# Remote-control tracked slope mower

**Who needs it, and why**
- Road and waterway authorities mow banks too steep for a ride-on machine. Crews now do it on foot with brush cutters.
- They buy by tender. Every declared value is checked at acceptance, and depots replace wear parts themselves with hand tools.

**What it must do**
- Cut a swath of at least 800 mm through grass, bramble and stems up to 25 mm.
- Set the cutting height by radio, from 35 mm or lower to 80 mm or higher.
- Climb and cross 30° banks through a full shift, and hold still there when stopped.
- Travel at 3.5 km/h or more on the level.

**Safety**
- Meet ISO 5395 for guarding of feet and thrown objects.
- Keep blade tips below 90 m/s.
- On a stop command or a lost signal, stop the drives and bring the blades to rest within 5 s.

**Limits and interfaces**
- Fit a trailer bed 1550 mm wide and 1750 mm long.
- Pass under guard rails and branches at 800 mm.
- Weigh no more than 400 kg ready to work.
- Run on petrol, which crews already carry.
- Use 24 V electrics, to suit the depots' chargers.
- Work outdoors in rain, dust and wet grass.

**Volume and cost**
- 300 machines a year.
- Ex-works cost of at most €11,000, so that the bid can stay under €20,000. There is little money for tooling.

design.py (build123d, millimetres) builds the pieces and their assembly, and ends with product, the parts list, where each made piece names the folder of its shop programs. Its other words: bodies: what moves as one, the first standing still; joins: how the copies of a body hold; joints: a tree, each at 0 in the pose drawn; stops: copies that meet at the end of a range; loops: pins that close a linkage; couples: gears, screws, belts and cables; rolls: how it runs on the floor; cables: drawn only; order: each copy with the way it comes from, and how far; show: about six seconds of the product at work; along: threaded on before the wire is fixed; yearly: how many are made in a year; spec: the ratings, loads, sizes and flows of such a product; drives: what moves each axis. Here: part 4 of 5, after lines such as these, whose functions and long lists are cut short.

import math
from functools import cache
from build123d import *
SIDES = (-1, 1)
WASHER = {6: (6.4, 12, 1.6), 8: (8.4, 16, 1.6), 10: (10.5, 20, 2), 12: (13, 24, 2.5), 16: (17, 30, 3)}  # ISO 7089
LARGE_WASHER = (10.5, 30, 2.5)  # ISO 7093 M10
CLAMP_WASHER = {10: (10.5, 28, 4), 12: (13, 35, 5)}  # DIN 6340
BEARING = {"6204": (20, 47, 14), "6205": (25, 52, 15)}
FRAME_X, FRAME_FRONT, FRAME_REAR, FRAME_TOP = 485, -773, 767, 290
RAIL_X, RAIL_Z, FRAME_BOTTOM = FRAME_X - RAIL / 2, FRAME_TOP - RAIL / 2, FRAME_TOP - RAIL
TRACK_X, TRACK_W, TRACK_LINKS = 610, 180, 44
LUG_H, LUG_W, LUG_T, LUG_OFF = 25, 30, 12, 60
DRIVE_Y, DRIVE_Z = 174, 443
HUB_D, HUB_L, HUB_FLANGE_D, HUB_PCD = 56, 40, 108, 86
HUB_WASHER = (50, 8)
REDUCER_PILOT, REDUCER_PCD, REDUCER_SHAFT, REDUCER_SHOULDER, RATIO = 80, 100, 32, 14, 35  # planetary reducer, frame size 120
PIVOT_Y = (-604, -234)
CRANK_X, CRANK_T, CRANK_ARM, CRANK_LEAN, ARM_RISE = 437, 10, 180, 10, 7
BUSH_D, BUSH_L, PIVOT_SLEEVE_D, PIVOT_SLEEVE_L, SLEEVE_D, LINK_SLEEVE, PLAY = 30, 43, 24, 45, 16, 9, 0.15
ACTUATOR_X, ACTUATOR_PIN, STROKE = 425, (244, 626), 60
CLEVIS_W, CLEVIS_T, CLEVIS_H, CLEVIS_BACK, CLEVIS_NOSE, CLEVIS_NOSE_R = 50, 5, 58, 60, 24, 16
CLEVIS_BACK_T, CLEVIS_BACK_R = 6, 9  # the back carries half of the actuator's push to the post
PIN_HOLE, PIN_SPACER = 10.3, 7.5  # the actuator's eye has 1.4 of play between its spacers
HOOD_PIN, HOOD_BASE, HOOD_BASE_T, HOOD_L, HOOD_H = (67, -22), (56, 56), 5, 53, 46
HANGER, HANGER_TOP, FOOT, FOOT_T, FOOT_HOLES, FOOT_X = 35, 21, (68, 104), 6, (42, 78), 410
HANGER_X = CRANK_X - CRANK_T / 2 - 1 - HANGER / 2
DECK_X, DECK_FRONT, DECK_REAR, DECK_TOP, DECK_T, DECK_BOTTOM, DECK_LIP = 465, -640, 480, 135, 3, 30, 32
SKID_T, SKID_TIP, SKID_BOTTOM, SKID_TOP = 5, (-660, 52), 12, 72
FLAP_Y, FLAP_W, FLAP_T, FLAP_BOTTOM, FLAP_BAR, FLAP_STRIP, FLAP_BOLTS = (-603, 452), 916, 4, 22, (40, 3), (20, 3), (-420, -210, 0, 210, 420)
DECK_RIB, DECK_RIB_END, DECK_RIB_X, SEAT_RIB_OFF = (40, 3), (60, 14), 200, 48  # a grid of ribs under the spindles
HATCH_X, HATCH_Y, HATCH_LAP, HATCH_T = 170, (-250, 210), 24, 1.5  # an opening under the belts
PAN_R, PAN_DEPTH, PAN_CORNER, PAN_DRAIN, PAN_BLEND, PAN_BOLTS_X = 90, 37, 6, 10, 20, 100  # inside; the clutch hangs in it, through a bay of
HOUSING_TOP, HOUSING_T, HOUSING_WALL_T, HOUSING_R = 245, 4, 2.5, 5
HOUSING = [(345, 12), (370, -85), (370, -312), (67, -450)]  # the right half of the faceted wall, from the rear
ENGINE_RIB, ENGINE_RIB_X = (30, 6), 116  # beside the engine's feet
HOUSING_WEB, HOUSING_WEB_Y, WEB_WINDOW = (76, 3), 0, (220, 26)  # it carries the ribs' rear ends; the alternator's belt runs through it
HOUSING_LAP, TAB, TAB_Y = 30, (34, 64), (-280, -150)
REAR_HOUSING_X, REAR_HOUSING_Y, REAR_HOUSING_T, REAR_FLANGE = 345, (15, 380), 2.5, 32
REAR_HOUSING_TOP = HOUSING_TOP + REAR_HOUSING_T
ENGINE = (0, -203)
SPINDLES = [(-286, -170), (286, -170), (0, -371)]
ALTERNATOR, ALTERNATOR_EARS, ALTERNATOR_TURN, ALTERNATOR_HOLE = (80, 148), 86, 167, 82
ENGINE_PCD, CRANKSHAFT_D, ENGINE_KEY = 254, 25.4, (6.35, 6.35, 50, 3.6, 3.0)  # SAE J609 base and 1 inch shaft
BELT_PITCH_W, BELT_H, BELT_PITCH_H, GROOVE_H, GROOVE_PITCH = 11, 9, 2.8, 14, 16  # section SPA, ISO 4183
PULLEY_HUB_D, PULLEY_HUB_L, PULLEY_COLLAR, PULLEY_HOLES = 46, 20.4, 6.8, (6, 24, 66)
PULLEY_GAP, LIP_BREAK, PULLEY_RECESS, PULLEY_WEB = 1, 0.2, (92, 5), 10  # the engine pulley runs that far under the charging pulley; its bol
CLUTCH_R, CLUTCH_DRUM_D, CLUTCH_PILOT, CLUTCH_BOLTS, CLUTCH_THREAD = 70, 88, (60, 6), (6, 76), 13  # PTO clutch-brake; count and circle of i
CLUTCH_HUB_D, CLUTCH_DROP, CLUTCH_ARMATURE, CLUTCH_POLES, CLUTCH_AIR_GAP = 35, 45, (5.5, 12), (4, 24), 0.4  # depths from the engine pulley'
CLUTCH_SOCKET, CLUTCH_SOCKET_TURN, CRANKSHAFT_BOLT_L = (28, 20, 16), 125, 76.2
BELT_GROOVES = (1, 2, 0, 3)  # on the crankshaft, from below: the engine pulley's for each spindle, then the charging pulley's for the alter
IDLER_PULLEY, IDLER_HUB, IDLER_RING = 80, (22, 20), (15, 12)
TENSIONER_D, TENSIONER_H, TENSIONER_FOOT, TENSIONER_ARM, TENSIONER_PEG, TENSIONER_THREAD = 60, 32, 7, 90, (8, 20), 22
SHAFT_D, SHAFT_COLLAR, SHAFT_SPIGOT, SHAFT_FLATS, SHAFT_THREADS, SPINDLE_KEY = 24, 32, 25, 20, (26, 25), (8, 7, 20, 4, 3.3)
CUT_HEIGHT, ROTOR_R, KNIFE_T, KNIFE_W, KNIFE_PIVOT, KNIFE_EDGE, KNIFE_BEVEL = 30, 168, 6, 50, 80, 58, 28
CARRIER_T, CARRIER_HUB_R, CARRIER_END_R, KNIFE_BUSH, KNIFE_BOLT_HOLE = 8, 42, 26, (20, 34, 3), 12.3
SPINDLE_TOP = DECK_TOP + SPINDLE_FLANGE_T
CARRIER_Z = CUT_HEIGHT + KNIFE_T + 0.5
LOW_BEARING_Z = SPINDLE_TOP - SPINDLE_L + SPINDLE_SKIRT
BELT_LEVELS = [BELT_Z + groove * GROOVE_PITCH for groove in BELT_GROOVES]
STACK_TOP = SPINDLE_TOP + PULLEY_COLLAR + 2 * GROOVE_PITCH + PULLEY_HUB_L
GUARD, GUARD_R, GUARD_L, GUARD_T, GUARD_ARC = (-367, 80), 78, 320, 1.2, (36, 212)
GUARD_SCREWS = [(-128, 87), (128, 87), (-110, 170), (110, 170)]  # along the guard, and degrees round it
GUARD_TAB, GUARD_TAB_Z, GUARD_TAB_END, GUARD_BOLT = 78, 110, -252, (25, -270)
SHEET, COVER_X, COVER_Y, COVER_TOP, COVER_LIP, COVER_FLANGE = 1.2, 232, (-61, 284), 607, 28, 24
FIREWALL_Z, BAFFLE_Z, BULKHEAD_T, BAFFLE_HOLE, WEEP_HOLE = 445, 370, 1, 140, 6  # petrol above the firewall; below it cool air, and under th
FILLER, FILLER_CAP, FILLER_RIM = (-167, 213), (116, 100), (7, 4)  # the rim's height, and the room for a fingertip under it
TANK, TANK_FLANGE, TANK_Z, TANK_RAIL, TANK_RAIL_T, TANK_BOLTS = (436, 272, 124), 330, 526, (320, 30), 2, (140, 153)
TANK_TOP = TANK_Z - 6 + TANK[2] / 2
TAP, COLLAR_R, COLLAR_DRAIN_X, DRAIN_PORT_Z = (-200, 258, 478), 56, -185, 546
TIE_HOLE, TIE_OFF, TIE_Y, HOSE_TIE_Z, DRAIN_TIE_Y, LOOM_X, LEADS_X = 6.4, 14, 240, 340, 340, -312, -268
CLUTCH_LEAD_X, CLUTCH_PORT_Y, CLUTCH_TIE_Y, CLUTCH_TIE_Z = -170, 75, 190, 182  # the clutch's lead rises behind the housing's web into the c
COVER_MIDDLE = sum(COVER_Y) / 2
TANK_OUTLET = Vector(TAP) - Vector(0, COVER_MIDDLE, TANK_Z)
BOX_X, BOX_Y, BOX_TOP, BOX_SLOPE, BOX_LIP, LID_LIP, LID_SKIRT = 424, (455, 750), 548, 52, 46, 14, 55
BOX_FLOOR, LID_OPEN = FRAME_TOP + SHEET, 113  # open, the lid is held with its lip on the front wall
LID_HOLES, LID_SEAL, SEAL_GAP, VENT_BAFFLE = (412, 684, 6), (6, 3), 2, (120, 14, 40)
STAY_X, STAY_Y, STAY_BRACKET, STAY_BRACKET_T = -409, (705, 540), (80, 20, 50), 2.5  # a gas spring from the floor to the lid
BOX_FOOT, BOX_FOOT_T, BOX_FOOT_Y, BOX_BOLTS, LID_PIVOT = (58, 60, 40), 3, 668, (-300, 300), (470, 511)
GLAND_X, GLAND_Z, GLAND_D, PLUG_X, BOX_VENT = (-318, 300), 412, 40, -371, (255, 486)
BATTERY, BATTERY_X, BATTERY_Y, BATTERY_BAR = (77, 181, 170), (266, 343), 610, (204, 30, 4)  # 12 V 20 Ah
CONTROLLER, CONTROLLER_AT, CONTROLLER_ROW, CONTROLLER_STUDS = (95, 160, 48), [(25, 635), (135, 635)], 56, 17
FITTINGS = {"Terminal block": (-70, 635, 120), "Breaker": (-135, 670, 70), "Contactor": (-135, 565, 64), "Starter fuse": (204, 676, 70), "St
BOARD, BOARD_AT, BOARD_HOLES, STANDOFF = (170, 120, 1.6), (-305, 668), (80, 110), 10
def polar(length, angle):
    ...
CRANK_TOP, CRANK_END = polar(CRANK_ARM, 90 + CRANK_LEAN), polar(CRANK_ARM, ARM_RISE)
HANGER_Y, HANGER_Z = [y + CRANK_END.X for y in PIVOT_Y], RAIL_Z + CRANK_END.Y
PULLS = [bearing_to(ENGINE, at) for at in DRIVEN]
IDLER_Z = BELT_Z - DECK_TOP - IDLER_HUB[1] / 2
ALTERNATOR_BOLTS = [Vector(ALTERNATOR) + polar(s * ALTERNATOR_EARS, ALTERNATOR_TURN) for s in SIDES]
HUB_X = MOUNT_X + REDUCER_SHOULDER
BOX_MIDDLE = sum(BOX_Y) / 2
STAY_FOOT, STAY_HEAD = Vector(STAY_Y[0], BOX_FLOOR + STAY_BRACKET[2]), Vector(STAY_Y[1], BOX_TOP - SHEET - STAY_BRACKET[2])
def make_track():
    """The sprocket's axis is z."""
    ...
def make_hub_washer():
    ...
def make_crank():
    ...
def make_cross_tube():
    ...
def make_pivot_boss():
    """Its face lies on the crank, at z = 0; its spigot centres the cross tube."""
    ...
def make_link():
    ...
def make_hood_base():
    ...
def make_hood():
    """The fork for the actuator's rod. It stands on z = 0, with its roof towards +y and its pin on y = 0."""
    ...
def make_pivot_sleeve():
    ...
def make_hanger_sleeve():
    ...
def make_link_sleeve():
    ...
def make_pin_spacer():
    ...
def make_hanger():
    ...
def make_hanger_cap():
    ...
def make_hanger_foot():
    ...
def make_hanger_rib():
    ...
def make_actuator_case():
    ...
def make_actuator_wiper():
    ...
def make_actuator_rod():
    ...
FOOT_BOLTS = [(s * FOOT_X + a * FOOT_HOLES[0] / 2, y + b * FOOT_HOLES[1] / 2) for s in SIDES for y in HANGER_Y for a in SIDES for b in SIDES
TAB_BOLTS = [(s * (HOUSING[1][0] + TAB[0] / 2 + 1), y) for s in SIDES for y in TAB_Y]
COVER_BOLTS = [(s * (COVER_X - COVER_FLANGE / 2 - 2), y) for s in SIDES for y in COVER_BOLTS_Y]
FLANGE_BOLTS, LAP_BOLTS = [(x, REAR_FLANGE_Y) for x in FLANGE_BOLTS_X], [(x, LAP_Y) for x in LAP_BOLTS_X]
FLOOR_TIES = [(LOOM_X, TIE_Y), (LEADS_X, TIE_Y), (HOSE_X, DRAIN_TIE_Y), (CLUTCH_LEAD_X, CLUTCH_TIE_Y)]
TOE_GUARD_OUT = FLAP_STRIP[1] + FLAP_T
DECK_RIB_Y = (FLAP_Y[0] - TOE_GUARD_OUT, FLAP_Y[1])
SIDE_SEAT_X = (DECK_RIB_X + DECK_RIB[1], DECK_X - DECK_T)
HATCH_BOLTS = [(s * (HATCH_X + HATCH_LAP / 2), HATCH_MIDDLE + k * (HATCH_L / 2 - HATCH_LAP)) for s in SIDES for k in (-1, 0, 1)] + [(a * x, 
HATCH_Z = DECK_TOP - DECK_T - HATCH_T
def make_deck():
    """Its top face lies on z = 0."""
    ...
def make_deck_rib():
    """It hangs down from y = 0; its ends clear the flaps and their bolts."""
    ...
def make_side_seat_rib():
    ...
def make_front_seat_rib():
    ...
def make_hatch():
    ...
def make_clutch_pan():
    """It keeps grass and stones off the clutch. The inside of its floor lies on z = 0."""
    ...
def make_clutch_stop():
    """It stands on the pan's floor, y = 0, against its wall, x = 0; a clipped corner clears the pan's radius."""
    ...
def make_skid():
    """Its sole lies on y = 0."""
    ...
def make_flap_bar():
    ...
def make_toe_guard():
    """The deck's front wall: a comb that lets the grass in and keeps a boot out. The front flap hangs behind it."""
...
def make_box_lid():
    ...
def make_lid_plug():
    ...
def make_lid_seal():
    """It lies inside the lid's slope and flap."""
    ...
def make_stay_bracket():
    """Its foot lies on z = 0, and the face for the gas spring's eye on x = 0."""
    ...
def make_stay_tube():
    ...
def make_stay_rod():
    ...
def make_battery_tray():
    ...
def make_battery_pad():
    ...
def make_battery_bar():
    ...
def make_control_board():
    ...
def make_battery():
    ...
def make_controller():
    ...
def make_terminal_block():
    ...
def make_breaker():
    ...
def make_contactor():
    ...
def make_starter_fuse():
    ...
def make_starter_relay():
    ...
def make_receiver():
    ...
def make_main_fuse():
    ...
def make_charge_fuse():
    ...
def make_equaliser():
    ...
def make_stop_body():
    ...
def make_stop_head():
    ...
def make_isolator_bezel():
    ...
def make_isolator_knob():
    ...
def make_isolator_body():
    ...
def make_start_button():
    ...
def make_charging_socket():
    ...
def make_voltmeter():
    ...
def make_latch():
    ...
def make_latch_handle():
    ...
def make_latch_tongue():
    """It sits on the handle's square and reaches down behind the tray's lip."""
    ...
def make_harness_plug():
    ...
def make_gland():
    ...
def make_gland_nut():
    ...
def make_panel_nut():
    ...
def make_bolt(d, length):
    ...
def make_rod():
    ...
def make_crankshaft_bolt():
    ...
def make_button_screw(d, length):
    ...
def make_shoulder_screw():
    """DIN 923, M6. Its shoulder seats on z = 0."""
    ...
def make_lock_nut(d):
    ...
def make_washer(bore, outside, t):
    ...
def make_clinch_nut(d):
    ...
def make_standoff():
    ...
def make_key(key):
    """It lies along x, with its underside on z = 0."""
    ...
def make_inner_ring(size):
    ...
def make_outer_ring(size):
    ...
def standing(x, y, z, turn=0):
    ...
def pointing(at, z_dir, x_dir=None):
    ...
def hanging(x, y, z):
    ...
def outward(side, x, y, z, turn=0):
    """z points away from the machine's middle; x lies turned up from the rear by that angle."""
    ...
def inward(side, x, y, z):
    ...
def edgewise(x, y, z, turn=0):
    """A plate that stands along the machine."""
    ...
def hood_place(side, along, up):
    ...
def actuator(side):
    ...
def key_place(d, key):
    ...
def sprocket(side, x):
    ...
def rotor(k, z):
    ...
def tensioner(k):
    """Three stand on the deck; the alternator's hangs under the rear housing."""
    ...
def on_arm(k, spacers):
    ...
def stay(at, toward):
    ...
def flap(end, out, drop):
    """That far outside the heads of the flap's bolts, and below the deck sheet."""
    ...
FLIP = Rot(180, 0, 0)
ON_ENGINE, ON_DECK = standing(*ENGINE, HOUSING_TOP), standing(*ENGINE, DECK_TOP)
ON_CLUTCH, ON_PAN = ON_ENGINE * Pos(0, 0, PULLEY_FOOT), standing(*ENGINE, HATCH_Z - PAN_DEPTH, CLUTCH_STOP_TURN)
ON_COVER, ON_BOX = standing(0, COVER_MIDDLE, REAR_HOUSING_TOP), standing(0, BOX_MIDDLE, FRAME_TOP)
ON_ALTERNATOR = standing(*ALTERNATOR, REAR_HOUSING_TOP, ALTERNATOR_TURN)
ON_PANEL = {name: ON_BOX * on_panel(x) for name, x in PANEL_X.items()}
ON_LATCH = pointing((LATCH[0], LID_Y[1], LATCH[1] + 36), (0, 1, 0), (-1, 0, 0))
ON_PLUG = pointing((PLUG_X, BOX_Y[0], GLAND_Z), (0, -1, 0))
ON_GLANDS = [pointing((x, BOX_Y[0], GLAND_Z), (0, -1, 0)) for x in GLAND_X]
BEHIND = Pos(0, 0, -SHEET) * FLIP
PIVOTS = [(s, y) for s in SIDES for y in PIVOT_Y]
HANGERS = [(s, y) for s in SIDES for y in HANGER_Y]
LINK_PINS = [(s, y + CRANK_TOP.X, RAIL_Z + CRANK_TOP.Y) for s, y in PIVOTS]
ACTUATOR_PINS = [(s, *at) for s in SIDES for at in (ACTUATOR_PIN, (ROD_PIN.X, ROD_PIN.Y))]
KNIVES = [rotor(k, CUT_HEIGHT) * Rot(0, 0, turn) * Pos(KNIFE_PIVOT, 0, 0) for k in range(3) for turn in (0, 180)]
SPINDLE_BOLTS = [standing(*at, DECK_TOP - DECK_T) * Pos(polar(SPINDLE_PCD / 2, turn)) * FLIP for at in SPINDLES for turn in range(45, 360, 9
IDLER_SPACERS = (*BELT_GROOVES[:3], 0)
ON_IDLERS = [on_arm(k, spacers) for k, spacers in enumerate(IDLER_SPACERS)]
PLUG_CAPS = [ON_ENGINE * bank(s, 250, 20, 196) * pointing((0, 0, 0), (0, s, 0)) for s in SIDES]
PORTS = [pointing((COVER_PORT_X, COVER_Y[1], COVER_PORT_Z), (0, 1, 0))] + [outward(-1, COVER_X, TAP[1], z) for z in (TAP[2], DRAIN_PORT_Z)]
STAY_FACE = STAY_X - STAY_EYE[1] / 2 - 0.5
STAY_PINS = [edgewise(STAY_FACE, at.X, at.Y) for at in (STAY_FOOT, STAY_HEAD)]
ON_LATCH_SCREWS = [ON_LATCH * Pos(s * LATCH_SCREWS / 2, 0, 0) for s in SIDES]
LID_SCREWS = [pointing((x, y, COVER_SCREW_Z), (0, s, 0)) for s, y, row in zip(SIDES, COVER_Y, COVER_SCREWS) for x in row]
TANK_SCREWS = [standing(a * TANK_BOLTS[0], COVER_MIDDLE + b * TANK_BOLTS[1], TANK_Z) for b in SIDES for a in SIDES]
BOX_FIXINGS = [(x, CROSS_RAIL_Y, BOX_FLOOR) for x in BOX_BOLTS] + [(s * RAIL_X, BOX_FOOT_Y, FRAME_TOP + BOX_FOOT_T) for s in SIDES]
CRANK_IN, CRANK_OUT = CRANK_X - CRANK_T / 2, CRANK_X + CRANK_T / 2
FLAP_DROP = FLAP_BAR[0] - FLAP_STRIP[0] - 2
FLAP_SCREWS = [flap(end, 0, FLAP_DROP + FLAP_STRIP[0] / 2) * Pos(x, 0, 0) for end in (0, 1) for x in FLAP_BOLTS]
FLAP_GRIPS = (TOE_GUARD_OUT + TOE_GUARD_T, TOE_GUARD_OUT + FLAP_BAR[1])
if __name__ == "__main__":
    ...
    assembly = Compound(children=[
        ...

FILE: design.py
        *[sprocket(s, HUB_X + HUB_L) * make_hub_washer() for s in SIDES],  # Hub washer
        *[sprocket(s, HUB_X + HUB_L + HUB_WASHER[1]) * make_bolt(12, 30) for s in SIDES],  # Hub bolt
        *[edgewise(s * TRACK_X, DRIVE_Y, DRIVE_Z) * make_track() for s in SIDES],  # Track
        *[edgewise(s * CRANK_X, y, RAIL_Z) * make_crank() for s, y in PIVOTS],  # Crank
        standing(0, PIVOT_Y[0], RAIL_Z) * make_cross_tube(),  # Cross tube-1
        *[inward(s, CRANK_IN, PIVOT_Y[0], RAIL_Z) * make_pivot_boss() for s in SIDES],  # Pivot boss
        *[hood_place(s, 0, 7 - HOOD_BASE[1] / 2) * make_hood_base() for s in SIDES],  # Hood base
        *[hood_place(s, HOOD_BASE_T, HOOD_PIN[1]) * make_hood() for s in SIDES],  # Hood
        *[outward(s, CRANK_OUT, y, RAIL_Z) * make_pivot_sleeve() for s, y in PIVOTS],  # Pivot sleeve
        *[outward(s, CRANK_OUT + PIVOT_SLEEVE_L, y, RAIL_Z) * make_washer(*WASHER[16]) for s, y in PIVOTS] + [inward(s, CRANK_IN, PIVOT_Y[1], RAIL_Z) * make_washer(*WASHER[16]) for s in SIDES],  # Pivot washer
        *[outward(s, CRANK_OUT + PIVOT_SLEEVE_L + WASHER[16][2], PIVOT_Y[0], RAIL_Z) * make_bolt(16, 80) for s in SIDES],  # Front pivot bolt
        *[outward(s, CRANK_OUT + PIVOT_SLEEVE_L + WASHER[16][2], PIVOT_Y[1], RAIL_Z) * make_bolt(16, 90) for s in SIDES],  # Rear pivot bolt
        *[inward(s, CRANK_IN - WASHER[16][2], PIVOT_Y[1], RAIL_Z) * make_lock_nut(16) for s in SIDES],  # Pivot nut
        *[edgewise(s * (CRANK_IN - LINK_SLEEVE / 2), sum(PIVOT_Y) / 2 + CRANK_TOP.X, RAIL_Z + CRANK_TOP.Y) * make_link() for s in SIDES],  # Link
        *[inward(s, CRANK_IN, y, z) * make_link_sleeve() for s, y, z in LINK_PINS],  # Link sleeve
        *[inward(s, CRANK_IN - LINK_SLEEVE, y, z) * make_washer(*LARGE_WASHER) for s, y, z in LINK_PINS],  # Link washer
        *[inward(s, CRANK_IN - LINK_SLEEVE - LARGE_WASHER[2], y, z) * make_bolt(10, 25) for s, y, z in LINK_PINS],  # Link bolt
        *[actuator(s) * make_actuator_case() for s in SIDES],  # Actuator case
        *[actuator(s) * make_actuator_wiper() for s in SIDES],  # Actuator wiper
        *[actuator(s) * make_actuator_rod() for s in SIDES],  # Actuator rod
        *[outward(s, ACTUATOR_X + x, y, z) * make_pin_spacer() for s, y, z in ACTUATOR_PINS for x in (CLEVIS_T - CLEVIS_W / 2, CLEVIS_W / 2 - CLEVIS_T - PIN_SPACER)],  # Pin spacer
        *[outward(s, ACTUATOR_X + CLEVIS_W / 2, y, z) * make_bolt(10, 65) for s, y, z in ACTUATOR_PINS],  # Actuator bolt
        *[inward(s, ACTUATOR_X - CLEVIS_W / 2 + CLEVIS_T - t, y, z) * make_lock_nut(10) for (s, y, z), t in zip(ACTUATOR_PINS, (CLEVIS_BACK_T, CLEVIS_T) * 2)],  # Actuator nut
        *[standing(s * HANGER_X, y, DECK_TOP + FOOT_T) * make_hanger() for s, y in HANGERS],  # Hanger
        *[standing(s * HANGER_X, y, round(HANGER_Z + HANGER_TOP)) * make_hanger_cap() for s, y in HANGERS],  # Hanger cap
        *[standing(s * FOOT_X, y, DECK_TOP) * make_hanger_foot() for s, y in HANGERS],  # Hanger foot
        *[pointing((s * FOOT_X, y + way * HANGER / 2, DECK_TOP + FOOT_T), (-way, 0, 0), (0, -way, 0)) * make_hanger_rib() for s, y in HANGERS for way in SIDES],  # Hanger rib
        *[inward(s, CRANK_IN, y, HANGER_Z) * make_hanger_sleeve() for s, y in HANGERS],  # Hanger sleeve
        *[inward(s, CRANK_IN - HANGER - 2, y, HANGER_Z) * make_washer(*WASHER[10]) for s, y in HANGERS],  # Hanger washer
        *[inward(s, CRANK_IN - HANGER - 2 - WASHER[10][2], y, HANGER_Z) * make_bolt(10, 50) for s, y in HANGERS],  # Hanger bolt
        *[hanging(*at, DECK_TOP - DECK_T) * make_washer(*WASHER[10]) for at in FOOT_BOLTS],  # Foot washer
        *[hanging(*at, DECK_TOP - DECK_T - WASHER[10][2]) * make_bolt(10, 25) for at in FOOT_BOLTS],  # Foot bolt
        *[standing(*at, DECK_TOP + FOOT_T) * make_lock_nut(10) for at in FOOT_BOLTS],  # Foot nut
        ON_DECK * make_deck(),  # Deck-1
        *[edgewise(s * (DECK_X + SKID_T / 2), SKID_TIP[0], SKID_BOTTOM) * make_skid() for s in SIDES],  # Skid
        flap(0, TOE_GUARD_OUT, 0) * make_toe_guard(),  # Toe guard-1
        flap(1, 0, 0) * make_flap_bar(),  # Flap bar-1
        *[edgewise(s * (DECK_RIB_X + DECK_RIB[1] / 2), sum(DECK_RIB_Y) / 2, DECK_TOP - DECK_T) * make_deck_rib() for s in SIDES],  # Deck rib
        *[pointing((s * sum(SIDE_SEAT_X) / 2, SPINDLES[0][1] + way * SEAT_RIB_OFF, DECK_TOP - DECK_T), (0, -s, 0), (s, 0, 0)) * make_side_seat_rib() for s in SIDES for way in SIDES],  # Side seat rib
        *[pointing((0, SPINDLES[2][1] + way * SEAT_RIB_OFF, DECK_TOP - DECK_T), (0, -1, 0)) * make_front_seat_rib() for way in SIDES],  # Front seat rib
        *[flap(end, out, FLAP_DROP) * make_flap() for end, out in enumerate((FLAP_STRIP[1], FLAP_BAR[1]))],  # Flap
        *[flap(end, out, FLAP_DROP) * make_flap_strip() for end, out in enumerate((0, FLAP_BAR[1] + FLAP_T))],  # Flap strip
        *[at * FLIP * make_bolt(6, 20) for at in FLAP_SCREWS],  # Flap bolt
        *[at * Pos(0, 0, FLAP_GRIPS[k // len(FLAP_BOLTS)]) * make_lock_nut(6) for k, at in enumerate(FLAP_SCREWS)],  # Flap nut
        standing(*ENGINE, HATCH_Z) * make_hatch(),  # Hatch-1
        ON_PAN * make_clutch_pan(),  # Clutch pan-1
        ON_PAN * pointing((PAN_R - 0.05, 0, 0), (0, -1, 0)) * make_clutch_stop(),  # Clutch stop-1
        *[standing(*at, DECK_TOP) * make_clinch_nut(6) for at in HATCH_BOLTS],  # Hatch nut
        *[hanging(*at, DECK_TOP - DECK_T - HATCH_T) * make_bolt(6, 10) for at in HATCH_BOLTS],  # Hatch bolt
        ON_DECK * make_housing_wall(),  # Housing wall-1
        ON_ENGINE * make_housing_top(),  # Housing top-1
        *[edgewise(s * ENGINE_RIB_X, ENGINE_RIB_Y[0], HOUSING_TOP - HOUSING_T) * make_engine_rib() for s in SIDES],  # Engine rib
        pointing((0, HOUSING_WEB_Y, HOUSING_TOP - HOUSING_T), (0, -1, 0)) * make_housing_web(),  # Housing web-1
        *[standing(s * HOUSING[1][0], y, DECK_TOP, 90 - s * 90) * make_housing_tab() for s in SIDES for y in TAB_Y],  # Housing tab
        standing(*ENGINE, REAR_HOUSING_TOP) * make_rear_housing(),  # Rear housing-1
        *[hanging(*at, DECK_TOP - DECK_T) * make_bolt(8, 20) for at in TAB_BOLTS + FLANGE_BOLTS],  # Housing bolt
        *[standing(*at, DECK_TOP + HOUSING_T) * make_lock_nut(8) for at in TAB_BOLTS] + [standing(*at, DECK_TOP + REAR_HOUSING_T) * make_lock_nut(8) for at in FLANGE_BOLTS],  # Housing nut
        *[standing(*at, REAR_HOUSING_TOP) * make_clinch_nut(6) for at in LAP_BOLTS],  # Lap nut
        *[hanging(*at, HOUSING_TOP - HOUSING_T) * make_bolt(6, 12) for at in LAP_BOLTS],  # Lap bolt
        *[standing(*at, HOUSING_TOP) * make_spindle_plug() for at in SPINDLES[:2]],  # Spindle plug
        *[standing(*at, DECK_TOP) * make_spindle_housing() for at in SPINDLES],  # Spindle housing
        *[at * make_washer(*WASHER[8]) for at in SPINDLE_BOLTS],  # Spindle washer
        *[at * Pos(0, 0, WASHER[8][2]) * make_bolt(8, 20) for at in SPINDLE_BOLTS],  # Spindle bolt
        *[rotor(k, CARRIER_Z + CARRIER_T) * make_spindle_shaft() for k in range(3)],  # Spindle shaft
        *[rotor(k, z) * make_inner_ring("6205") for k in range(3) for z in (LOW_BEARING_Z, SPINDLE_TOP - BEARING["6205"][2])],  # Spindle inner ring
        *[rotor(k, z) * make_outer_ring("6205") for k in range(3) for z in (LOW_BEARING_Z, SPINDLE_TOP - BEARING["6205"][2])],  # Spindle outer ring
        *[rotor(k, LOW_BEARING_Z + BEARING["6205"][2]) * make_bearing_spacer() for k in range(3)],  # Bearing spacer
        *[rotor(k, SPINDLE_TOP) * make_pulley_collar() for k in range(3)],  # Pulley collar
        *[rotor(k, SPINDLE_TOP + PULLEY_COLLAR + n * GROOVE_PITCH + PULLEY_HUB_L * (n >= BELT_GROOVES[k])) * make_pulley_spacer() for k in range(3) for n in range(2)],  # Pulley spacer
        *[rotor(k, BELT_LEVELS[k] - PULLEY_HUB_L / 2) * make_spindle_pulley() for k in range(3)],  # Spindle pulley
        *[rotor(k, BELT_LEVELS[k]) * key_place(SHAFT_D, SPINDLE_KEY) * make_key(SPINDLE_KEY) for k in range(3)],  # Spindle key
        *[rotor(k, STACK_TOP) * make_washer(*CLAMP_WASHER[10]) for k in range(3)],  # Pulley washer
        *[rotor(k, STACK_TOP + CLAMP_WASHER[10][2]) * make_bolt(10, 25) for k in range(3)],  # Pulley bolt
        *[rotor(k, CARRIER_Z) * make_blade_carrier() for k in range(3)],  # Blade carrier
        *[rotor(k, CARRIER_Z) * FLIP * make_washer(*CLAMP_WASHER[12]) for k in range(3)],  # Carrier washer
        *[rotor(k, CARRIER_Z - CLAMP_WASHER[12][2]) * FLIP * make_bolt(12, 25) for k in range(3)],  # Carrier bolt
        *[at * make_knife() for at in KNIVES],  # Knife
        *[at * make_knife_bush() for at in KNIVES],  # Knife bush
        *[at * Pos(0, 0, -KNIFE_BUSH[2]) * FLIP * make_bolt(12, 35) for at in KNIVES],  # Knife bolt
        *[at * Pos(0, 0, CARRIER_Z + CARRIER_T - CUT_HEIGHT) * make_lock_nut(12) for at in KNIVES],  # Knife nut
        *[standing(*ENGINE, BELT_LEVELS[k], PULLS[k]) * make_side_belt() for k in (0, 1)],  # Side belt
        standing(*ENGINE, BELT_LEVELS[2], PULLS[2]) * make_front_belt(),  # Front belt-1
        standing(*ENGINE, BELT_LEVELS[3], PULLS[3]) * make_alternator_belt(),  # Alternator belt-1
        *[tensioner(k) * make_tensioner_base() for k in range(4)],  # Tensioner base
        *[tensioner(k) * make_tensioner_arm() for k in range(4)],  # Tensioner arm
        *[tensioner(k) * Pos(0, 0, -t) * FLIP * make_bolt(10, 20) for k, t in enumerate((DECK_T, DECK_T, DECK_T, REAR_HOUSING_T))],  # Tensioner bolt
        *[on_arm(k, n) * make_idler_spacer() for k, spacers in enumerate(IDLER_SPACERS) for n in range(spacers)],  # Idler spacer
        *[at * make_belt_idler_hub() for at in ON_IDLERS],  # Belt idler hub
        *[at * make_belt_idler() for at in ON_IDLERS],  # Belt idler
        ON_IDLERS[0] * Pos(0, 0, IDLER_HUB[1]) * make_bolt(10, 50),  # Middle arm bolt-1
        ON_IDLERS[1] * Pos(0, 0, IDLER_HUB[1]) * make_bolt(10, 65),  # Long arm bolt-1
        *[at * Pos(0, 0, IDLER_HUB[1]) * make_bolt(10, 35) for at in ON_IDLERS[2:]],  # Short arm bolt
        ON_ENGINE * make_engine_crankcase(),  # Engine crankcase-1
        ON_ENGINE * make_engine_crankshaft(),  # Engine crankshaft-1
        ON_ENGINE * make_engine_shroud(),  # Engine shroud-1
        ON_ENGINE * make_engine_air_cleaner(),  # Engine air cleaner-1
        ON_ENGINE * make_engine_fan_ring(),  # Engine fan ring-1
        ON_ENGINE * make_engine_fan_screen(),  # Engine fan screen-1
        *[ON_ENGINE * bank(s, 280, -46, 169) * pointing((0, 0, 0), (1, 0, 0)) * make_engine_valve_cover() for s in SIDES],  # Engine valve cover
        ON_ENGINE * make_engine_dipstick(),  # Engine dipstick-1
        ON_ENGINE * make_engine_starter(),  # Engine starter-1
        ON_ENGINE * make_engine_oil_filter(),  # Engine oil filter-1
        ON_ENGINE * make_engine_filler_tube(),  # Engine filler tube-1
        ON_ENGINE * make_engine_fuel_pump(),  # Engine fuel pump-1
        ON_ENGINE * make_engine_fuel_filter(),  # Engine fuel filter-1
        ON_ENGINE * make_engine_canister(),  # Engine canister-1
        ON_ENGINE * make_engine_run_relay(),  # Engine run relay-1
        ON_ENGINE * make_engine_fuel_solenoid(),  # Engine fuel solenoid-1
        *[at * make_engine_plug_cap() for at in PLUG_CAPS],  # Engine plug cap
        ON_ENGINE * make_engine_choke_servo(),  # Engine choke servo-1
        ON_ENGINE * make_engine_lifting_bracket(),  # Engine lifting bracket-1
        ON_ENGINE * make_engine_muffler_plate(),  # Engine muffler plate-1
        ON_ENGINE * make_engine_muffler(),  # Engine muffler-1
        *[ON_ENGINE * Pos(polar(ENGINE_PCD / 2, turn)) * Pos(0, 0, -HOUSING_T) * FLIP * make_bolt(10, 25) for turn in range(45, 360, 90)],  # Engine bolt
        ON_ENGINE * Pos(0, 0, ENGINE_KEY_Z) * key_place(CRANKSHAFT_D, ENGINE_KEY) * make_key(ENGINE_KEY),  # Engine key-1
        ON_CLUTCH * Pos(0, 0, CLUTCH_TOP) * make_charging_pulley(),  # Charging pulley-1
        ON_CLUTCH * make_clutch_field(),  # Clutch field-1
        ON_CLUTCH * make_clutch_rotor(),  # Clutch rotor-1
        ON_CLUTCH * make_clutch_armature(),  # Clutch armature-1
        ON_CLUTCH * make_engine_pulley(),  # Engine pulley-1
        *[ON_CLUTCH * at * Pos(0, 0, PULLEY_WEB) * make_bolt(6, 20) for at in CLUTCH_HOLES],  # Clutch bolt
        ON_CLUTCH * Pos(0, 0, -CLUTCH_DROP) * FLIP * make_washer(*CLAMP_WASHER[12]),  # Crankshaft washer-1
        ON_CLUTCH * Pos(0, 0, -CLUTCH_DROP - CLAMP_WASHER[12][2]) * FLIP * make_crankshaft_bolt(),  # Crankshaft bolt-1
        ON_ENGINE * make_muffler_guard(),  # Muffler guard-1
        *[ON_ENGINE * guard_spot(*at) * make_button_screw(5, 12) for at in GUARD_SCREWS],  # Guard screw
        *[ON_ENGINE * Pos(s * GUARD_BOLT[0], GUARD_BOLT[1], GUARD_TAB_Z + GUARD_T) * make_bolt(6, 10) for s in SIDES],  # Guard bolt
        ON_ALTERNATOR * make_alternator_case(),  # Alternator case-1
        ON_ALTERNATOR * make_alternator_rotor(),  # Alternator rotor-1
        *[hanging(at.X, at.Y, HOUSING_TOP) * make_washer(*WASHER[10]) for at in ALTERNATOR_BOLTS],  # Alternator washer
        *[hanging(at.X, at.Y, HOUSING_TOP - WASHER[10][2]) * make_bolt(10, 25) for at in ALTERNATOR_BOLTS],  # Alternator bolt
        ON_COVER * make_cover_body(),  # Cover body-1
        ON_COVER * make_cover_front(),  # Cover front-1
        standing(0, COVER_MIDDLE, FIREWALL_Z) * make_firewall(),  # Firewall-1
        standing(0, COVER_MIDDLE, BAFFLE_Z) * make_air_baffle(),  # Air baffle-1
        standing(0, COVER_MIDDLE, COVER_TOP) * make_cover_lid(),  # Cover lid-1
        *[standing(*at, REAR_HOUSING_TOP + SHEET) * make_clinch_nut(6) for at in COVER_BOLTS],  # Cover nut
        *[hanging(*at, HOUSING_TOP) * make_bolt(6, 10) for at in COVER_BOLTS],  # Cover bolt
        *[at * BEHIND * make_clinch_nut(5) for at in LID_SCREWS],  # Lid nut
        *[at * Pos(0, 0, SHEET + 0.2) * make_button_screw(5, 12) for at in LID_SCREWS],  # Lid screw
        *[standing(0, y - s * SHEET, TANK_Z, 90 + s * 90) * make_tank_rail() for s, y in zip(SIDES, COVER_Y)],  # Tank rail
        *[at * Pos(0, 0, -TANK_RAIL_T) * FLIP * make_clinch_nut(6) for at in TANK_SCREWS],  # Tank nut
        *[at * Pos(0, 0, 2) * make_bolt(6, 12) for at in TANK_SCREWS],  # Tank bolt
        standing(0, COVER_MIDDLE, TANK_Z) * make_fuel_tank(),  # Fuel tank-1
        standing(*FILLER, TANK_TOP) * make_tank_collar(),  # Tank collar-1
        pointing(TAP, (-1, 0, 0), (0, 0, 1)) * make_fuel_tap(),  # Fuel tap-1
        standing(*FILLER, COVER_TOP) * make_filler_plug(),  # Filler plug-1
        *[at * make_grommet() for at in PORTS],  # Grommet
        *[standing(*at, REAR_HOUSING_TOP) * make_lead_tie() for at in FLOOR_TIES[:2]],  # Lead tie
        *[at * make_hose_tie() for at in (standing(*FLOOR_TIES[2], REAR_HOUSING_TOP), outward(-1, COVER_X, TAP[1], HOSE_TIE_Z))],  # Hose tie
        *[at * make_clutch_tie() for at in (pointing((CLUTCH_LEAD_X, HOUSING_WEB_Y + HOUSING_WEB[1], CLUTCH_TIE_Z), (0, 1, 0)), standing(*FLOOR_TIES[3], REAR_HOUSING_TOP))],  # Clutch tie
        standing(CLUTCH_LEAD_X, CLUTCH_PORT_Y, REAR_HOUSING_TOP) * make_housing_grommet(),  # Housing grommet-1
        ON_BOX * make_box_tray(),  # Box tray-1
        *[edgewise(s * (BOX_X - SHEET / 2), BOX_MIDDLE, FRAME_TOP) * make_box_end() for s in SIDES],  # Box end
        *[standing(s * BOX_X, BOX_FOOT_Y, FRAME_TOP, 90 - s * 90) * make_box_foot() for s in SIDES],  # Box foot

        standing(BOX_VENT[0], BOX_Y[0] + SHEET, BOX_VENT[1]) * make_vent_baffle(),  # Vent baffle-1
        ON_BOX * make_box_lid(),  # Box lid-1
        *[standing(s * LID_HOLES[0], LID_HOLES[1], BOX_TOP) * make_lid_plug() for s in SIDES],  # Lid plug
        *[ON_BOX * Pos(s * (LID_X - LID_SEAL[0] / 2), 0, 0) * make_lid_seal() for s in SIDES],  # Lid seal
        *[at * make_stay_bracket() for at in (standing(STAY_FACE, STAY_FOOT.X, BOX_FLOOR), hanging(STAY_FACE, STAY_HEAD.X, BOX_TOP - SHEET))],  # Stay bracket
        *[at * Pos(0, 0, -STAY_BRACKET_T) * FLIP * make_clinch_nut(6) for at in STAY_PINS],  # Stay nut
        *[at * make_shoulder_screw() for at in STAY_PINS],  # Stay screw
        stay(STAY_HEAD, STAY_FOOT) * make_stay_tube(),  # Stay tube-1
        stay(STAY_FOOT, STAY_HEAD) * make_stay_rod(),  # Stay rod-1
        *[standing(*at) * make_bolt(8, 55) for at in BOX_FIXINGS],  # Box bolt
        *[hanging(*at[:2], FRAME_BOTTOM) * make_lock_nut(8) for at in BOX_FIXINGS],  # Box nut
        *[inward(s, BOX_X - SHEET, *LID_PIVOT) * make_clinch_nut(6) for s in SIDES],  # Hinge nut
        *[outward(s, BOX_X, *LID_PIVOT) * make_washer(*WASHER[8]) for s in SIDES],  # Hinge washer
        *[outward(s, BOX_X, *LID_PIVOT) * make_shoulder_screw() for s in SIDES],  # Hinge bolt
        ON_LATCH * make_latch(),  # Latch-1
        ON_LATCH * make_latch_handle(),  # Latch handle-1
        ON_LATCH * make_latch_tongue(),  # Latch tongue-1
        *[at * Pos(0, 0, 2) * make_button_screw(4, 10) for at in ON_LATCH_SCREWS],  # Latch screw
        *[at * BEHIND * make_lock_nut(4) for at in ON_LATCH_SCREWS],  # Latch nut
        standing(sum(BATTERY_X) / 2, BATTERY_Y, BOX_FLOOR) * make_battery_tray(),  # Battery tray-1
        *[standing(x, BATTERY_Y, BOX_FLOOR + SHEET) * make_battery() for x in BATTERY_X],  # Battery
        standing(sum(BATTERY_X) / 2, BATTERY_Y, BATTERY_TOP) * make_battery_pad(),  # Battery pad-1
        *[standing(sum(BATTERY_X) / 2, BATTERY_Y, z) * make_battery_bar() for z in (BATTERY_TOP + FLAP_T, FRAME_TOP - BATTERY_BAR[2])],  # Battery bar
        *[standing(*at, BATTERY_CLAMP + 7.5) * make_rod() for at in BATTERY_BOLTS],  # Battery rod
        *[hanging(*at, FRAME_TOP - BATTERY_BAR[2]) * make_lock_nut(6) for at in BATTERY_BOLTS] + [standing(*at, BATTERY_CLAMP) * make_lock_nut(6) for at in BATTERY_BOLTS],  # Battery nut
        *[standing(*at, BOX_FLOOR) * make_controller() for at in CONTROLLER_AT],  # Motor controller
        standing(*FITTINGS["Terminal block"][:2], BOX_FLOOR) * make_terminal_block(),  # Terminal block-1
        standing(*FITTINGS["Breaker"][:2], BOX_FLOOR) * make_breaker(),  # Breaker-1
        standing(*FITTINGS["Contactor"][:2], BOX_FLOOR) * make_contactor(),  # Contactor-1
        standing(*FITTINGS["Starter fuse"][:2], BOX_FLOOR) * make_starter_fuse(),  # Starter fuse-1
        standing(*FITTINGS["Starter relay"][:2], BOX_FLOOR) * make_starter_relay(),  # Starter relay-1
        standing(*FITTINGS["Receiver"][:2], BOX_FLOOR) * make_receiver(),  # Receiver-1
        standing(*FITTINGS["Main fuse"][:2], BOX_FLOOR) * make_main_fuse(),  # Main fuse-1
        standing(*FITTINGS["Charge fuse"][:2], BOX_FLOOR) * make_charge_fuse(),  # Charge fuse-1
        standing(*FITTINGS["Equaliser"][:2], BOX_FLOOR) * make_equaliser(),  # Equaliser-1
        *[standing(*at, BOX_FLOOR + 3) * make_button_screw(5, 12) for at in FITTING_SCREWS],  # Fitting screw
        *[hanging(*at, FRAME_TOP) * make_lock_nut(5) for at in FITTING_SCREWS],  # Fitting nut
        standing(*BOARD_AT, BOX_FLOOR + STANDOFF) * make_control_board(),  # Control board-1
        *[standing(*at, BOX_FLOOR) * make_standoff() for at in BOARD_SCREWS],  # Standoff
        *[hanging(*at, FRAME_TOP) * make_button_screw(3, 6) for at in BOARD_SCREWS] + [standing(*at, BOX_FLOOR + STANDOFF + BOARD[2]) * make_button_screw(3, 6) for at in BOARD_SCREWS],  # Board screw
        ON_PANEL["isolator"] * make_isolator_bezel(),  # Isolator bezel-1
        ON_PANEL["isolator"] * make_isolator_knob(),  # Isolator knob-1
        ON_PANEL["isolator"] * make_isolator_body(),  # Isolator body-1
        ON_PANEL["meter"] * make_voltmeter(),  # Voltmeter-1
        ON_PANEL["button"] * make_start_button(),  # Start button-1
        ON_PANEL["socket"] * make_charging_socket(),  # Charging socket-1
        ON_PANEL["stop"] * make_stop_body(),  # Stop button body-1
        ON_PANEL["stop"] * make_stop_head(),  # Stop button head-1
        ON_PLUG * make_harness_plug(),  # Harness plug-1
        *[at * BEHIND * make_panel_nut() for at in (ON_PANEL["button"], ON_PANEL["socket"], ON_PANEL["stop"], ON_PLUG, ON_LATCH)],  # Panel nut
        *[at * make_gland() for at in ON_GLANDS],  # Cable gland
        *[at * BEHIND * make_gland_nut() for at in ON_GLANDS],  # Gland nut
    ])

ORANGE, GREY, BLACK = "#e8551e paint", "#3b4855 paint", "#17171a paint"
S235, S355, DC01, BRIGHT, WEAR = "mild steel S235", "structural steel S355", "steel DC01", "free-cutting steel 11SMnPb30", "wear steel 450 HB"
MADE = {
    (S355, ORANGE): ["Side rail", "Post clevis", "Toe guard"],
    (S235, ORANGE): ["Front rail", "Rear rail", "Cross rail", "Rail sleeve", "Rail cap", "Corner plate", "Corner outer wall", "Corner inner wall", "Pivot bush", "Post", "Post cap", "Post gusset", "Clevis cheek", "Outrigger", "Strut", "Fender", "Reducer mount", "Beam half", "Jack lug", "Crank", "Cross tube", "Pivot boss", "Hood base", "Hood", "Link", "Hanger", "Hanger cap", "Hanger foot", "Hanger rib", "Deck", "Hatch", "Skid", "Flap bar", "Housing wall", "Housing top", "Housing tab", "Rear housing", "Deck rib", "Side seat rib", "Front seat rib", "Engine rib", "Housing web", "Clutch stop"],
    (S235, "zinc steel"): ["Axle block", "Hub washer", "Flap strip"],
    (S235, GREY): ["Box foot", "Battery bar", "Stay bracket"],
    (DC01, GREY): ["Cover body", "Cover front", "Cover lid", "Tank rail", "Box tray", "Box end", "Box lid", "Battery tray", "Firewall", "Air baffle", "Vent baffle"],
    (DC01, BLACK): ["Muffler guard"],
    (BRIGHT, "zinc steel"): ["Wheel spacer", "Pivot sleeve", "Hanger sleeve", "Link sleeve", "Pin spacer", "Bearing spacer", "Pulley spacer", "Pulley collar", "Idler spacer"],
    ("steel C45", "blackened steel"): ["Wheel axle", "Spindle shaft", "Sprocket hub", "Knife bush", "Engine pulley", "Charging pulley"],
    ("cast iron", "blackened steel"): ["Spindle housing", "Spindle pulley"],
    (WEAR, BLACK): ["Sprocket", "Knife"],
    (S355, BLACK): ["Blade carrier"],
    ("PA6-GF30", "#dcc98f plastic"): ["Track wheel"],
    ("rubber NR", "black rubber"): ["Flap", "Battery pad"],
    ("FR4", "green"): ["Control board"],
    (DC01, ORANGE): ["Clutch pan"],
}
STANDARD = {
    "ISO4017 M16x80": ["Front pivot bolt"], "ISO4017 M16x90": ["Rear pivot bolt"], "ISO4017 M12x45": ["Idler bolt"], "ISO4017 M12x35": ["Knife bolt"],
    "ISO4017 M12x30": ["Hub bolt"], "ISO4017 M12x25": ["Roller bolt", "Carrier bolt"], "ISO4017 M10x80": ["Track screw"], "ISO4017 M10x65": ["Long arm bolt"], "ISO4017 M10x50": ["Hanger bolt", "Middle arm bolt"],
    "ISO4017 M10x35": ["Short arm bolt"], "ISO4017 M10x25": ["Sprocket bolt", "Pulley bolt", "Reducer bolt", "Link bolt", "Foot bolt", "Engine bolt", "Alternator bolt"],
    "ISO4017 M10x20": ["Tensioner bolt"], "ISO4017 M8x55": ["Box bolt"], "ISO4017 M8x20": ["Housing bolt", "Spindle bolt"],
    "ROD M6x200": ["Battery rod"], "ISO4017 M6x20": ["Flap bolt", "Clutch bolt"], "ISO4017 M6x12": ["Lap bolt", "Tank bolt"], "ISO4017 M6x10": ["Guard bolt", "Cover bolt", "Hatch bolt"],
    "ISO7380 M5x12": ["Fitting screw", "Guard screw", "Lid screw"], "ISO7380 M4x10": ["Latch screw"], "ISO7380 M3x6": ["Board screw"],
    "ISO4032 M10": ["Jam nut"], "ISO7040 M16": ["Pivot nut"], "ISO7040 M12": ["Knife nut"], "ISO7040 M10": ["Actuator nut", "Foot nut"], "ISO7040 M8": ["Housing nut", "Box nut"],
    "ISO7040 M6": ["Battery nut", "Flap nut"], "ISO7040 M5": ["Fitting nut"], "ISO10511 M4": ["Latch nut"], "NYLON M8": ["Hinge washer"], "CLINCH M5": ["Lid nut"], "CLINCH M6": ["Tank nut", "Hinge nut", "Hatch nut", "Lap nut", "Cover nut", "Stay nut"],
    "ISO7089 M16": ["Pivot washer"], "ISO7089 M12": ["Roller washer"], "ISO7089 M10": ["Hanger washer", "Alternator washer", "Foot washer"], "ISO7089 M8": ["Spindle washer"],
}
GEARMOTOR = f"brushless planetary gear motor 24 V, 1200 W at 2500 rpm, 3000 rpm on a light load, with Hall sensors, 8 N m spring brake and two-stage gearbox {RATIO}:1"
ACTUATOR = "electric linear actuator 24 V, 2500 N, 8 mm/s, stroke 60, closed length 474, self-locking, with limit switches"
PETROL = "vertical-shaft V-twin petrol engine 803 cc, 18 kW at 3600 rpm, with 12 V starter motor, muffler, carbon canister, and 24 V run relay and fuel solenoid"
DYNAMO = "alternator 28 V 110 A with regulator, avalanche diodes, booted studs and SPA pulley"
CLUTCH = "electromagnetic PTO clutch-brake 24 V 50 W, 170 N m, with a spring-applied 10 N m blade brake, 1 inch keyed bore, output drum on sealed ball bearings and sealed two-pole socket"
TENSIONER = "rotary belt tensioner with an enclosed spring, 20 N m, arm 90, friction damped, with its own stops"
BELT_IDLER = "steel idler pulley SPA 80 on a sealed ball bearing, bore 10"
TANK_UNIT = "steel petrol tank 14 l with sealed cap, rubber spill collar, roll-over vent valve and weighted pick-up"
GAS_SPRING = "gas spring 6/15, 150 N, stroke 150, 365 long between 8 mm eyes"
ISOLATOR = "two-pole battery isolator switch 24 V 200 A with an early-break auxiliary contact"
STOP = "emergency stop button 22 mm with low 40 mm mushroom, twist release, two NC contacts with screw terminals"
LOCK = "quarter-turn latch 22 mm with detent and cranked tongue"


def bought(what, material, finish, grams, threads=(), **more):
    return {"bought": what, "material": material, "finish": finish, "grams": grams, **({"threads": list(threads)} if threads else {}), **more}


def thread(d, pitch, start, end, male=False):
    return {"male": male, "d": d, "pitch": pitch, "from": list(start), "to": list(end)}


def tapped(d, pitch, places, depth):
    """Tapped holes that run that deep along -z from each place."""
    return [thread(d, pitch, at.position, (at * Pos(0, 0, -depth)).position) for at in places]


def neck(length=15, d=22):
    return [thread(d, 1.5, (0, 0, 0), (0, 0, -length), male=True)]


def circle(pcd, z=0):
    return [Pos(polar(pcd / 2, turn) + Vector(0, 0, z)) for turn in range(45, 360, 90)]


TAPPED = {"Jack lug": {"threads": tapped(10, 1.5, [Pos(0, 0, LUG_T / 2)], LUG_T)}}
UNITS = {
    "Track": bought(f"rubber track {TRACK_W} x 60 x {TRACK_LINKS} with steel cords and drive links", "rubber", "#23252b rubber", 16000),
    **{f"Wheel {ring} ring": bought("sealed ball bearing 6204 2RS, 20 x 47 x 14, anti-creep type with two O-rings in its outer ring", "bearing steel 100Cr6", "bright steel", grams) for ring, grams in (("inner", 34), ("outer", 72))},
    **{f"Spindle {ring} ring": bought("sealed ball bearing 6205 2RS C3, 25 x 52 x 15", "bearing steel 100Cr6", "bright steel", grams) for ring, grams in (("inner", 44), ("outer", 84))},
    "Reducer case": bought(GEARMOTOR, "aluminium", "aluminium", 5200, tapped(10, 1.5, circle(REDUCER_PCD), 24)),
    "Reducer output": bought(GEARMOTOR, "steel", "bright steel", 3000, tapped(12, 1.75, [Pos(0, 0, REDUCER_SHOULDER + HUB_L - 1)], 28)),
    "Motor case": bought(GEARMOTOR, "aluminium", BLACK, 1500),
    "Motor stator": bought(GEARMOTOR, "electrical steel and copper", "copper", 2300),
    "Motor rotor": bought(GEARMOTOR, "steel", "bright steel", 1900),
    "Motor brake": bought(GEARMOTOR, "steel", "zinc steel", 900),
    "Adapter plug": bought("push-in cap for a 16 mm hole", "LDPE", "black plastic", 1),
    "Actuator case": bought(ACTUATOR, "aluminium", "aluminium", 1300),
    "Actuator wiper": bought(ACTUATOR, "PA6", "black plastic", 10),
    "Actuator rod": bought(ACTUATOR, "stainless steel", "chrome", 600),
    "Engine crankcase": bought(PETROL, "aluminium", "#55585c paint", 20000, tapped(10, 1.5, [at * FLIP for at in circle(ENGINE_PCD)], 26)),
    "Engine crankshaft": bought(PETROL, "steel", "bright steel", 12000, tapped(11.1, 1.27, [Pos(0, 0, PULLEY_FOOT + 1) * FLIP], 38)),
    "Engine shroud": bought(PETROL, "PA6-GF30", "#34353a plastic", 1100),
    "Engine air cleaner": bought(PETROL, "PP", "#2f3035 plastic", 700),
    "Engine fan ring": bought(PETROL, "PP", "#e03a4a plastic", 60),
    "Engine fan screen": bought(PETROL, "PA6", "#46474c plastic", 80),
    "Engine valve cover": bought(PETROL, "aluminium", "#85888d paint", 250),
    "Engine dipstick": bought(PETROL, "PA6", "#e6c617 plastic", 30),
    "Engine starter": bought(PETROL, "steel", BLACK, 2400),
    "Engine oil filter": bought(PETROL, "steel", BLACK, 250),
    "Engine filler tube": bought(PETROL, "PA6", "black plastic", 50),
    "Engine fuel pump": bought(PETROL, "PA6", "black plastic", 80),
    "Engine fuel filter": bought(PETROL, "PA6", "white plastic", 15),
    "Engine canister": bought(PETROL, "PA6", "black plastic", 140),
    "Engine run relay": bought(PETROL, "PA6", "black plastic", 40),
    "Engine fuel solenoid": bought(PETROL, "steel", "zinc steel", 60),
    "Engine plug cap": bought(PETROL, "silicone", "black rubber", 10),
    "Engine choke servo": bought(PETROL, "steel", "zinc steel", 220),
    "Engine lifting bracket": bought(PETROL, "steel", "zinc steel", 170),
    "Engine muffler plate": bought(PETROL, "steel", "zinc steel", 400, tapped(6, 1, [Pos(s * GUARD_BOLT[0], GUARD_BOLT[1], GUARD_TAB_Z) for s in SIDES], 6)),
    "Engine muffler": bought(PETROL, "steel", BLACK, 3200, tapped(5, 0.8, [guard_spot(*at, GUARD_R - GUARD_T - 0.3) for at in GUARD_SCREWS], 14)),
    "Alternator case": bought(DYNAMO, "aluminium", "aluminium", 3900, tapped(10, 1.5, [Pos(s * ALTERNATOR_EARS, 0, 0) * FLIP for s in SIDES], 20)),
    "Alternator rotor": bought(DYNAMO, "steel", "zinc steel", 2900),
    "Clutch field": bought(CLUTCH, "steel", "zinc steel", 1800),
    "Clutch rotor": bought(CLUTCH, "steel", "zinc steel", 1000),
    "Clutch armature": bought(CLUTCH, "steel", "zinc steel", 1700, tapped(6, 1, CLUTCH_HOLES, CLUTCH_THREAD)),
    "Tensioner base": bought(TENSIONER, "aluminium", "aluminium", 200, tapped(10, 1.5, [FLIP], TENSIONER_THREAD)),
    "Tensioner arm": bought(TENSIONER, "aluminium", "aluminium", 300, tapped(10, 1.5, [Pos(TENSIONER_ARM, 0, IDLER_Z)], IDLER_Z - TENSIONER_FOOT)),
    "Belt idler hub": bought(BELT_IDLER, "steel", "bright steel", 27),
    "Belt idler": bought(BELT_IDLER, "steel", "zinc steel", 265),
    "Side belt": bought("cogged wedge belt XPA 957, 12.7 x 9", "rubber", "black rubber", 103),
    "Front belt": bought("cogged wedge belt XPA 757, 12.7 x 9", "rubber", "black rubber", 81),
    "Alternator belt": bought("cogged wedge belt XPA 1107, 12.7 x 9", "rubber", "black rubber", 118),
    "Sprocket key": bought("parallel key DIN6885 A 10 x 8 x 36, steel C45", "steel C45", "bright steel", 21),
    "Spindle key": bought("parallel key DIN6885 A 8 x 7 x 20, steel C45", "steel C45", "bright steel", 8),
    "Engine key": bought("parallel key 1/4 x 1/4 x 2 inch, steel C45", "steel C45", "bright steel", 15),
    "Crankshaft bolt": bought("hexagon bolt 7/16-20 UNF x 3, grade 5, fully threaded", "steel", "zinc steel", 65, [thread(11.1, 1.27, (0, 0, 0), (0, 0, -CRANKSHAFT_BOLT_L), male=True)]),
    "Actuator bolt": bought("hexagon bolt ISO4014 M10 x 65, class 8.8, with a plain shank", "steel", "zinc steel", 50, [thread(10, 1.5, (0, 0, -39), (0, 0, -65), male=True)]),
    **{name: bought("slotted shoulder screw DIN923 M6, shoulder 8 x 4, zinc steel", "steel", "zinc steel", 6, [thread(6, 1, (0, 0, 0), (0, 0, -9), male=True)]) for name in ("Hinge bolt", "Stay screw")},
    "Link washer": bought("large washer ISO7093 M10, 30 x 2.5, zinc steel", "mild steel", "zinc steel", 12),
    "Pulley washer": bought("hardened clamp washer DIN6340 M10, 28 x 4", "steel C45", "blackened steel", 16),
    **{name: bought("hardened clamp washer DIN6340 M12, 35 x 5", "steel C45", "blackened steel", 32) for name in ("Carrier washer", "Crankshaft washer")},
    "Fuel tank": bought(TANK_UNIT, "steel", "#c8201c paint", 3400, [thread(14, 1.5, TANK_OUTLET, TANK_OUTLET + Vector(14, 0, 0))]),
    "Tank collar": bought(TANK_UNIT, "rubber NBR", "black rubber", 50),
    "Fuel tap": bought("petrol tap M14 x 1.5 with strainer and hose barb", "zinc", "zinc steel", 60, neck(12, 14)),
    "Lead tie": bought("push-mount cable tie for a 6.4 mm hole, 200 x 4.8", "PA6", "black plastic", 2),
    **{name: bought("push-mount cable tie for a 6.4 mm hole, 100 x 4.8", "PA6", "black plastic", 1) for name in ("Hose tie", "Clutch tie")},
    "Filler plug": bought("rubber cap with a finger rim for a 100 mm hole", "rubber NBR", "#2a2d33 rubber", 40),
    "Grommet": bought("push-in rubber grommet for a 25 mm hole in 1.2 mm sheet, bore 19", "rubber NBR", "black rubber", 2),
    "Housing grommet": bought("push-in rubber grommet for a 25 mm hole in 2.5 mm sheet, bore 19", "rubber NBR", "black rubber", 2),
    "Spindle plug": bought("rubber blanking plug for a 44 mm hole", "rubber NBR", "#2a2d33 rubber", 11),
    "Lid plug": bought("rubber blanking plug for a 6 mm hole", "rubber EPDM", "#2a2d33 rubber", 1),
    "Lid seal": bought("self-adhesive closed-cell EPDM foam strip 6 x 3", "foam", "black rubber", 1),
    "Stay tube": bought(GAS_SPRING, "steel", BLACK, 95),
    "Stay rod": bought(GAS_SPRING, "steel", "blackened steel", 45),
    "Battery": bought("sealed lead-acid battery 12 V 20 Ah, 181 x 77 x 170", "ABS", "#1f5f5c plastic", 6200),
    "Motor controller": bought("brushless motor controller 24 V, 60 A, 90 A peak, with Hall inputs and brake output", "aluminium", "black paint", 750),
    "Terminal block": bought("distribution block 2 x 5 studs, 250 A, with fused branches", "PA6", "white plastic", 220),
    "Breaker": bought("circuit breaker 24 V dc 150 A", "PBT-GF30", "black plastic", 130),
    "Contactor": bought("contactor 24 V dc 200 A", "PBT-GF30", "black plastic", 340),
    "Starter fuse": bought("bolt-down fuse 32 V dc 200 A in its holder", "PBT-GF30", "black plastic", 90),
    "Main fuse": bought("bolt-down fuse 32 V dc 175 A in its holder", "PBT-GF30", "black plastic", 90),
    "Charge fuse": bought("bolt-down fuse 32 V dc 125 A in its holder", "PBT-GF30", "black plastic", 90),
    "Equaliser": bought("potted battery equaliser for 2 x 12 V, 5 A, with fused leads", "ABS", "black plastic", 150),
    "Starter relay": bought("starter solenoid relay 200 A with 24 V coil", "steel", "brass", 260),
    "Receiver": bought("radio receiver 2.4 GHz, 6 channels, 5 V, fail-safe, with a sleeve aerial on a coaxial lead", "ABS", "black plastic", 18),
    "Standoff": bought("hexagon standoff M3 x 10, female-female, 5.5 across flats, brass", "brass", "brass", 2, [thread(3, 0.5, (0, 0, z), (0, 0, STANDOFF / 2)) for z in (0, STANDOFF)]),
    "Isolator bezel": bought(ISOLATOR, "PA6", "black plastic", 20, neck()),
    "Isolator knob": bought(ISOLATOR, "PA6", "red plastic", 12),
    "Isolator body": bought(ISOLATOR, "PA6", "black plastic", 150, [thread(22, 1.5, (0, 0, -SHEET), (0, 0, -SHEET - 18))]),
    "Voltmeter": bought("snap-in panel voltmeter 8 to 60 V dc, 48 x 29", "ABS", "black plastic", 20),
    "Start button": bought("metal push button 22 mm, momentary, 24 V 5 A", "stainless steel", "stainless steel", 30, neck()),
    "Charging socket": bought("charging socket 22 mm, IP67 unmated, 2 poles, 30 V 10 A", "brass", "chrome", 28, neck()),
    "Stop button body": bought(STOP, "PA6", "black plastic", 42, neck()),
    "Stop button head": bought(STOP, "PA6", "red plastic", 14),
    "Harness plug": bought("keyed circular connector IP68, 22 mm, 7 poles, 15 A, socket with plug", "PA6", "#1f4fb4 plastic", 45, neck()),
    "Panel nut": bought("panel nut M22 x 1.5", "brass", "chrome", 8, [thread(22, 1.5, (0, 0, 0), (0, 0, 5))]),
    "Cable gland": bought("cable gland M40 x 1.5, nylon, with multi-hole seal", "PA6", "black plastic", 80, neck(14, GLAND_D)),
    "Gland nut": bought("lock nut M40 x 1.5, nylon", "PA6", "black plastic", 10, [thread(GLAND_D, 1.5, (0, 0, 0), (0, 0, 9.5))]),
    "Latch": bought(LOCK, "PA6", "black plastic", 22, neck()),
    "Latch handle": bought(LOCK, "PA6", "black plastic", 12),
    "Latch tongue": bought(LOCK, "steel", "zinc steel", 30),
}


def of(piece, *numbers):
    return [f"{piece}-{n}" for n in numbers]


def run(piece, first, last):
    return of(piece, *range(first, last + 1))


def each(pieces, *numbers):
    return [name for piece in pieces.split(", ") for name in of(piece, *numbers)]


NAMES = {1: "right", 2: "left"}  # as the machine faces -y
ENGINE_PARTS = each("Engine crankcase, Engine shroud, Engine air cleaner, Engine fan ring, Engine fan screen, Engine dipstick, Engine starter, Engine oil filter, Engine filler tube, Engine fuel pump, Engine fuel filter, Engine canister, Engine run relay, Engine fuel solenoid, Engine choke servo, Engine lifting bracket, Engine muffler plate, Engine muffler", 1) + each("Engine valve cover, Engine plug cap", 1, 2)
ON_A_CRANK = "Crank, Pivot sleeve, Pivot washer, Link sleeve, Link washer, Link bolt, Hanger sleeve, Hanger washer, Hanger bolt"
SPINDLE_NAMES = {1: "right spindle", 2: "left spindle", 3: "front spindle"}
BELTS = {1: "Side belt-1", 2: "Side belt-2", 3: "Front belt-1", 4: "Alternator belt-1"}
ON_ARMS = {1: ("right", "Middle arm bolt-1", [1]), 2: ("left", "Long arm bolt-1", [2, 3]), 3: ("front", "Short arm bolt-1", []), 4: ("alternator", "Short arm bolt-2", [])}  # each idler's bolt and spacers
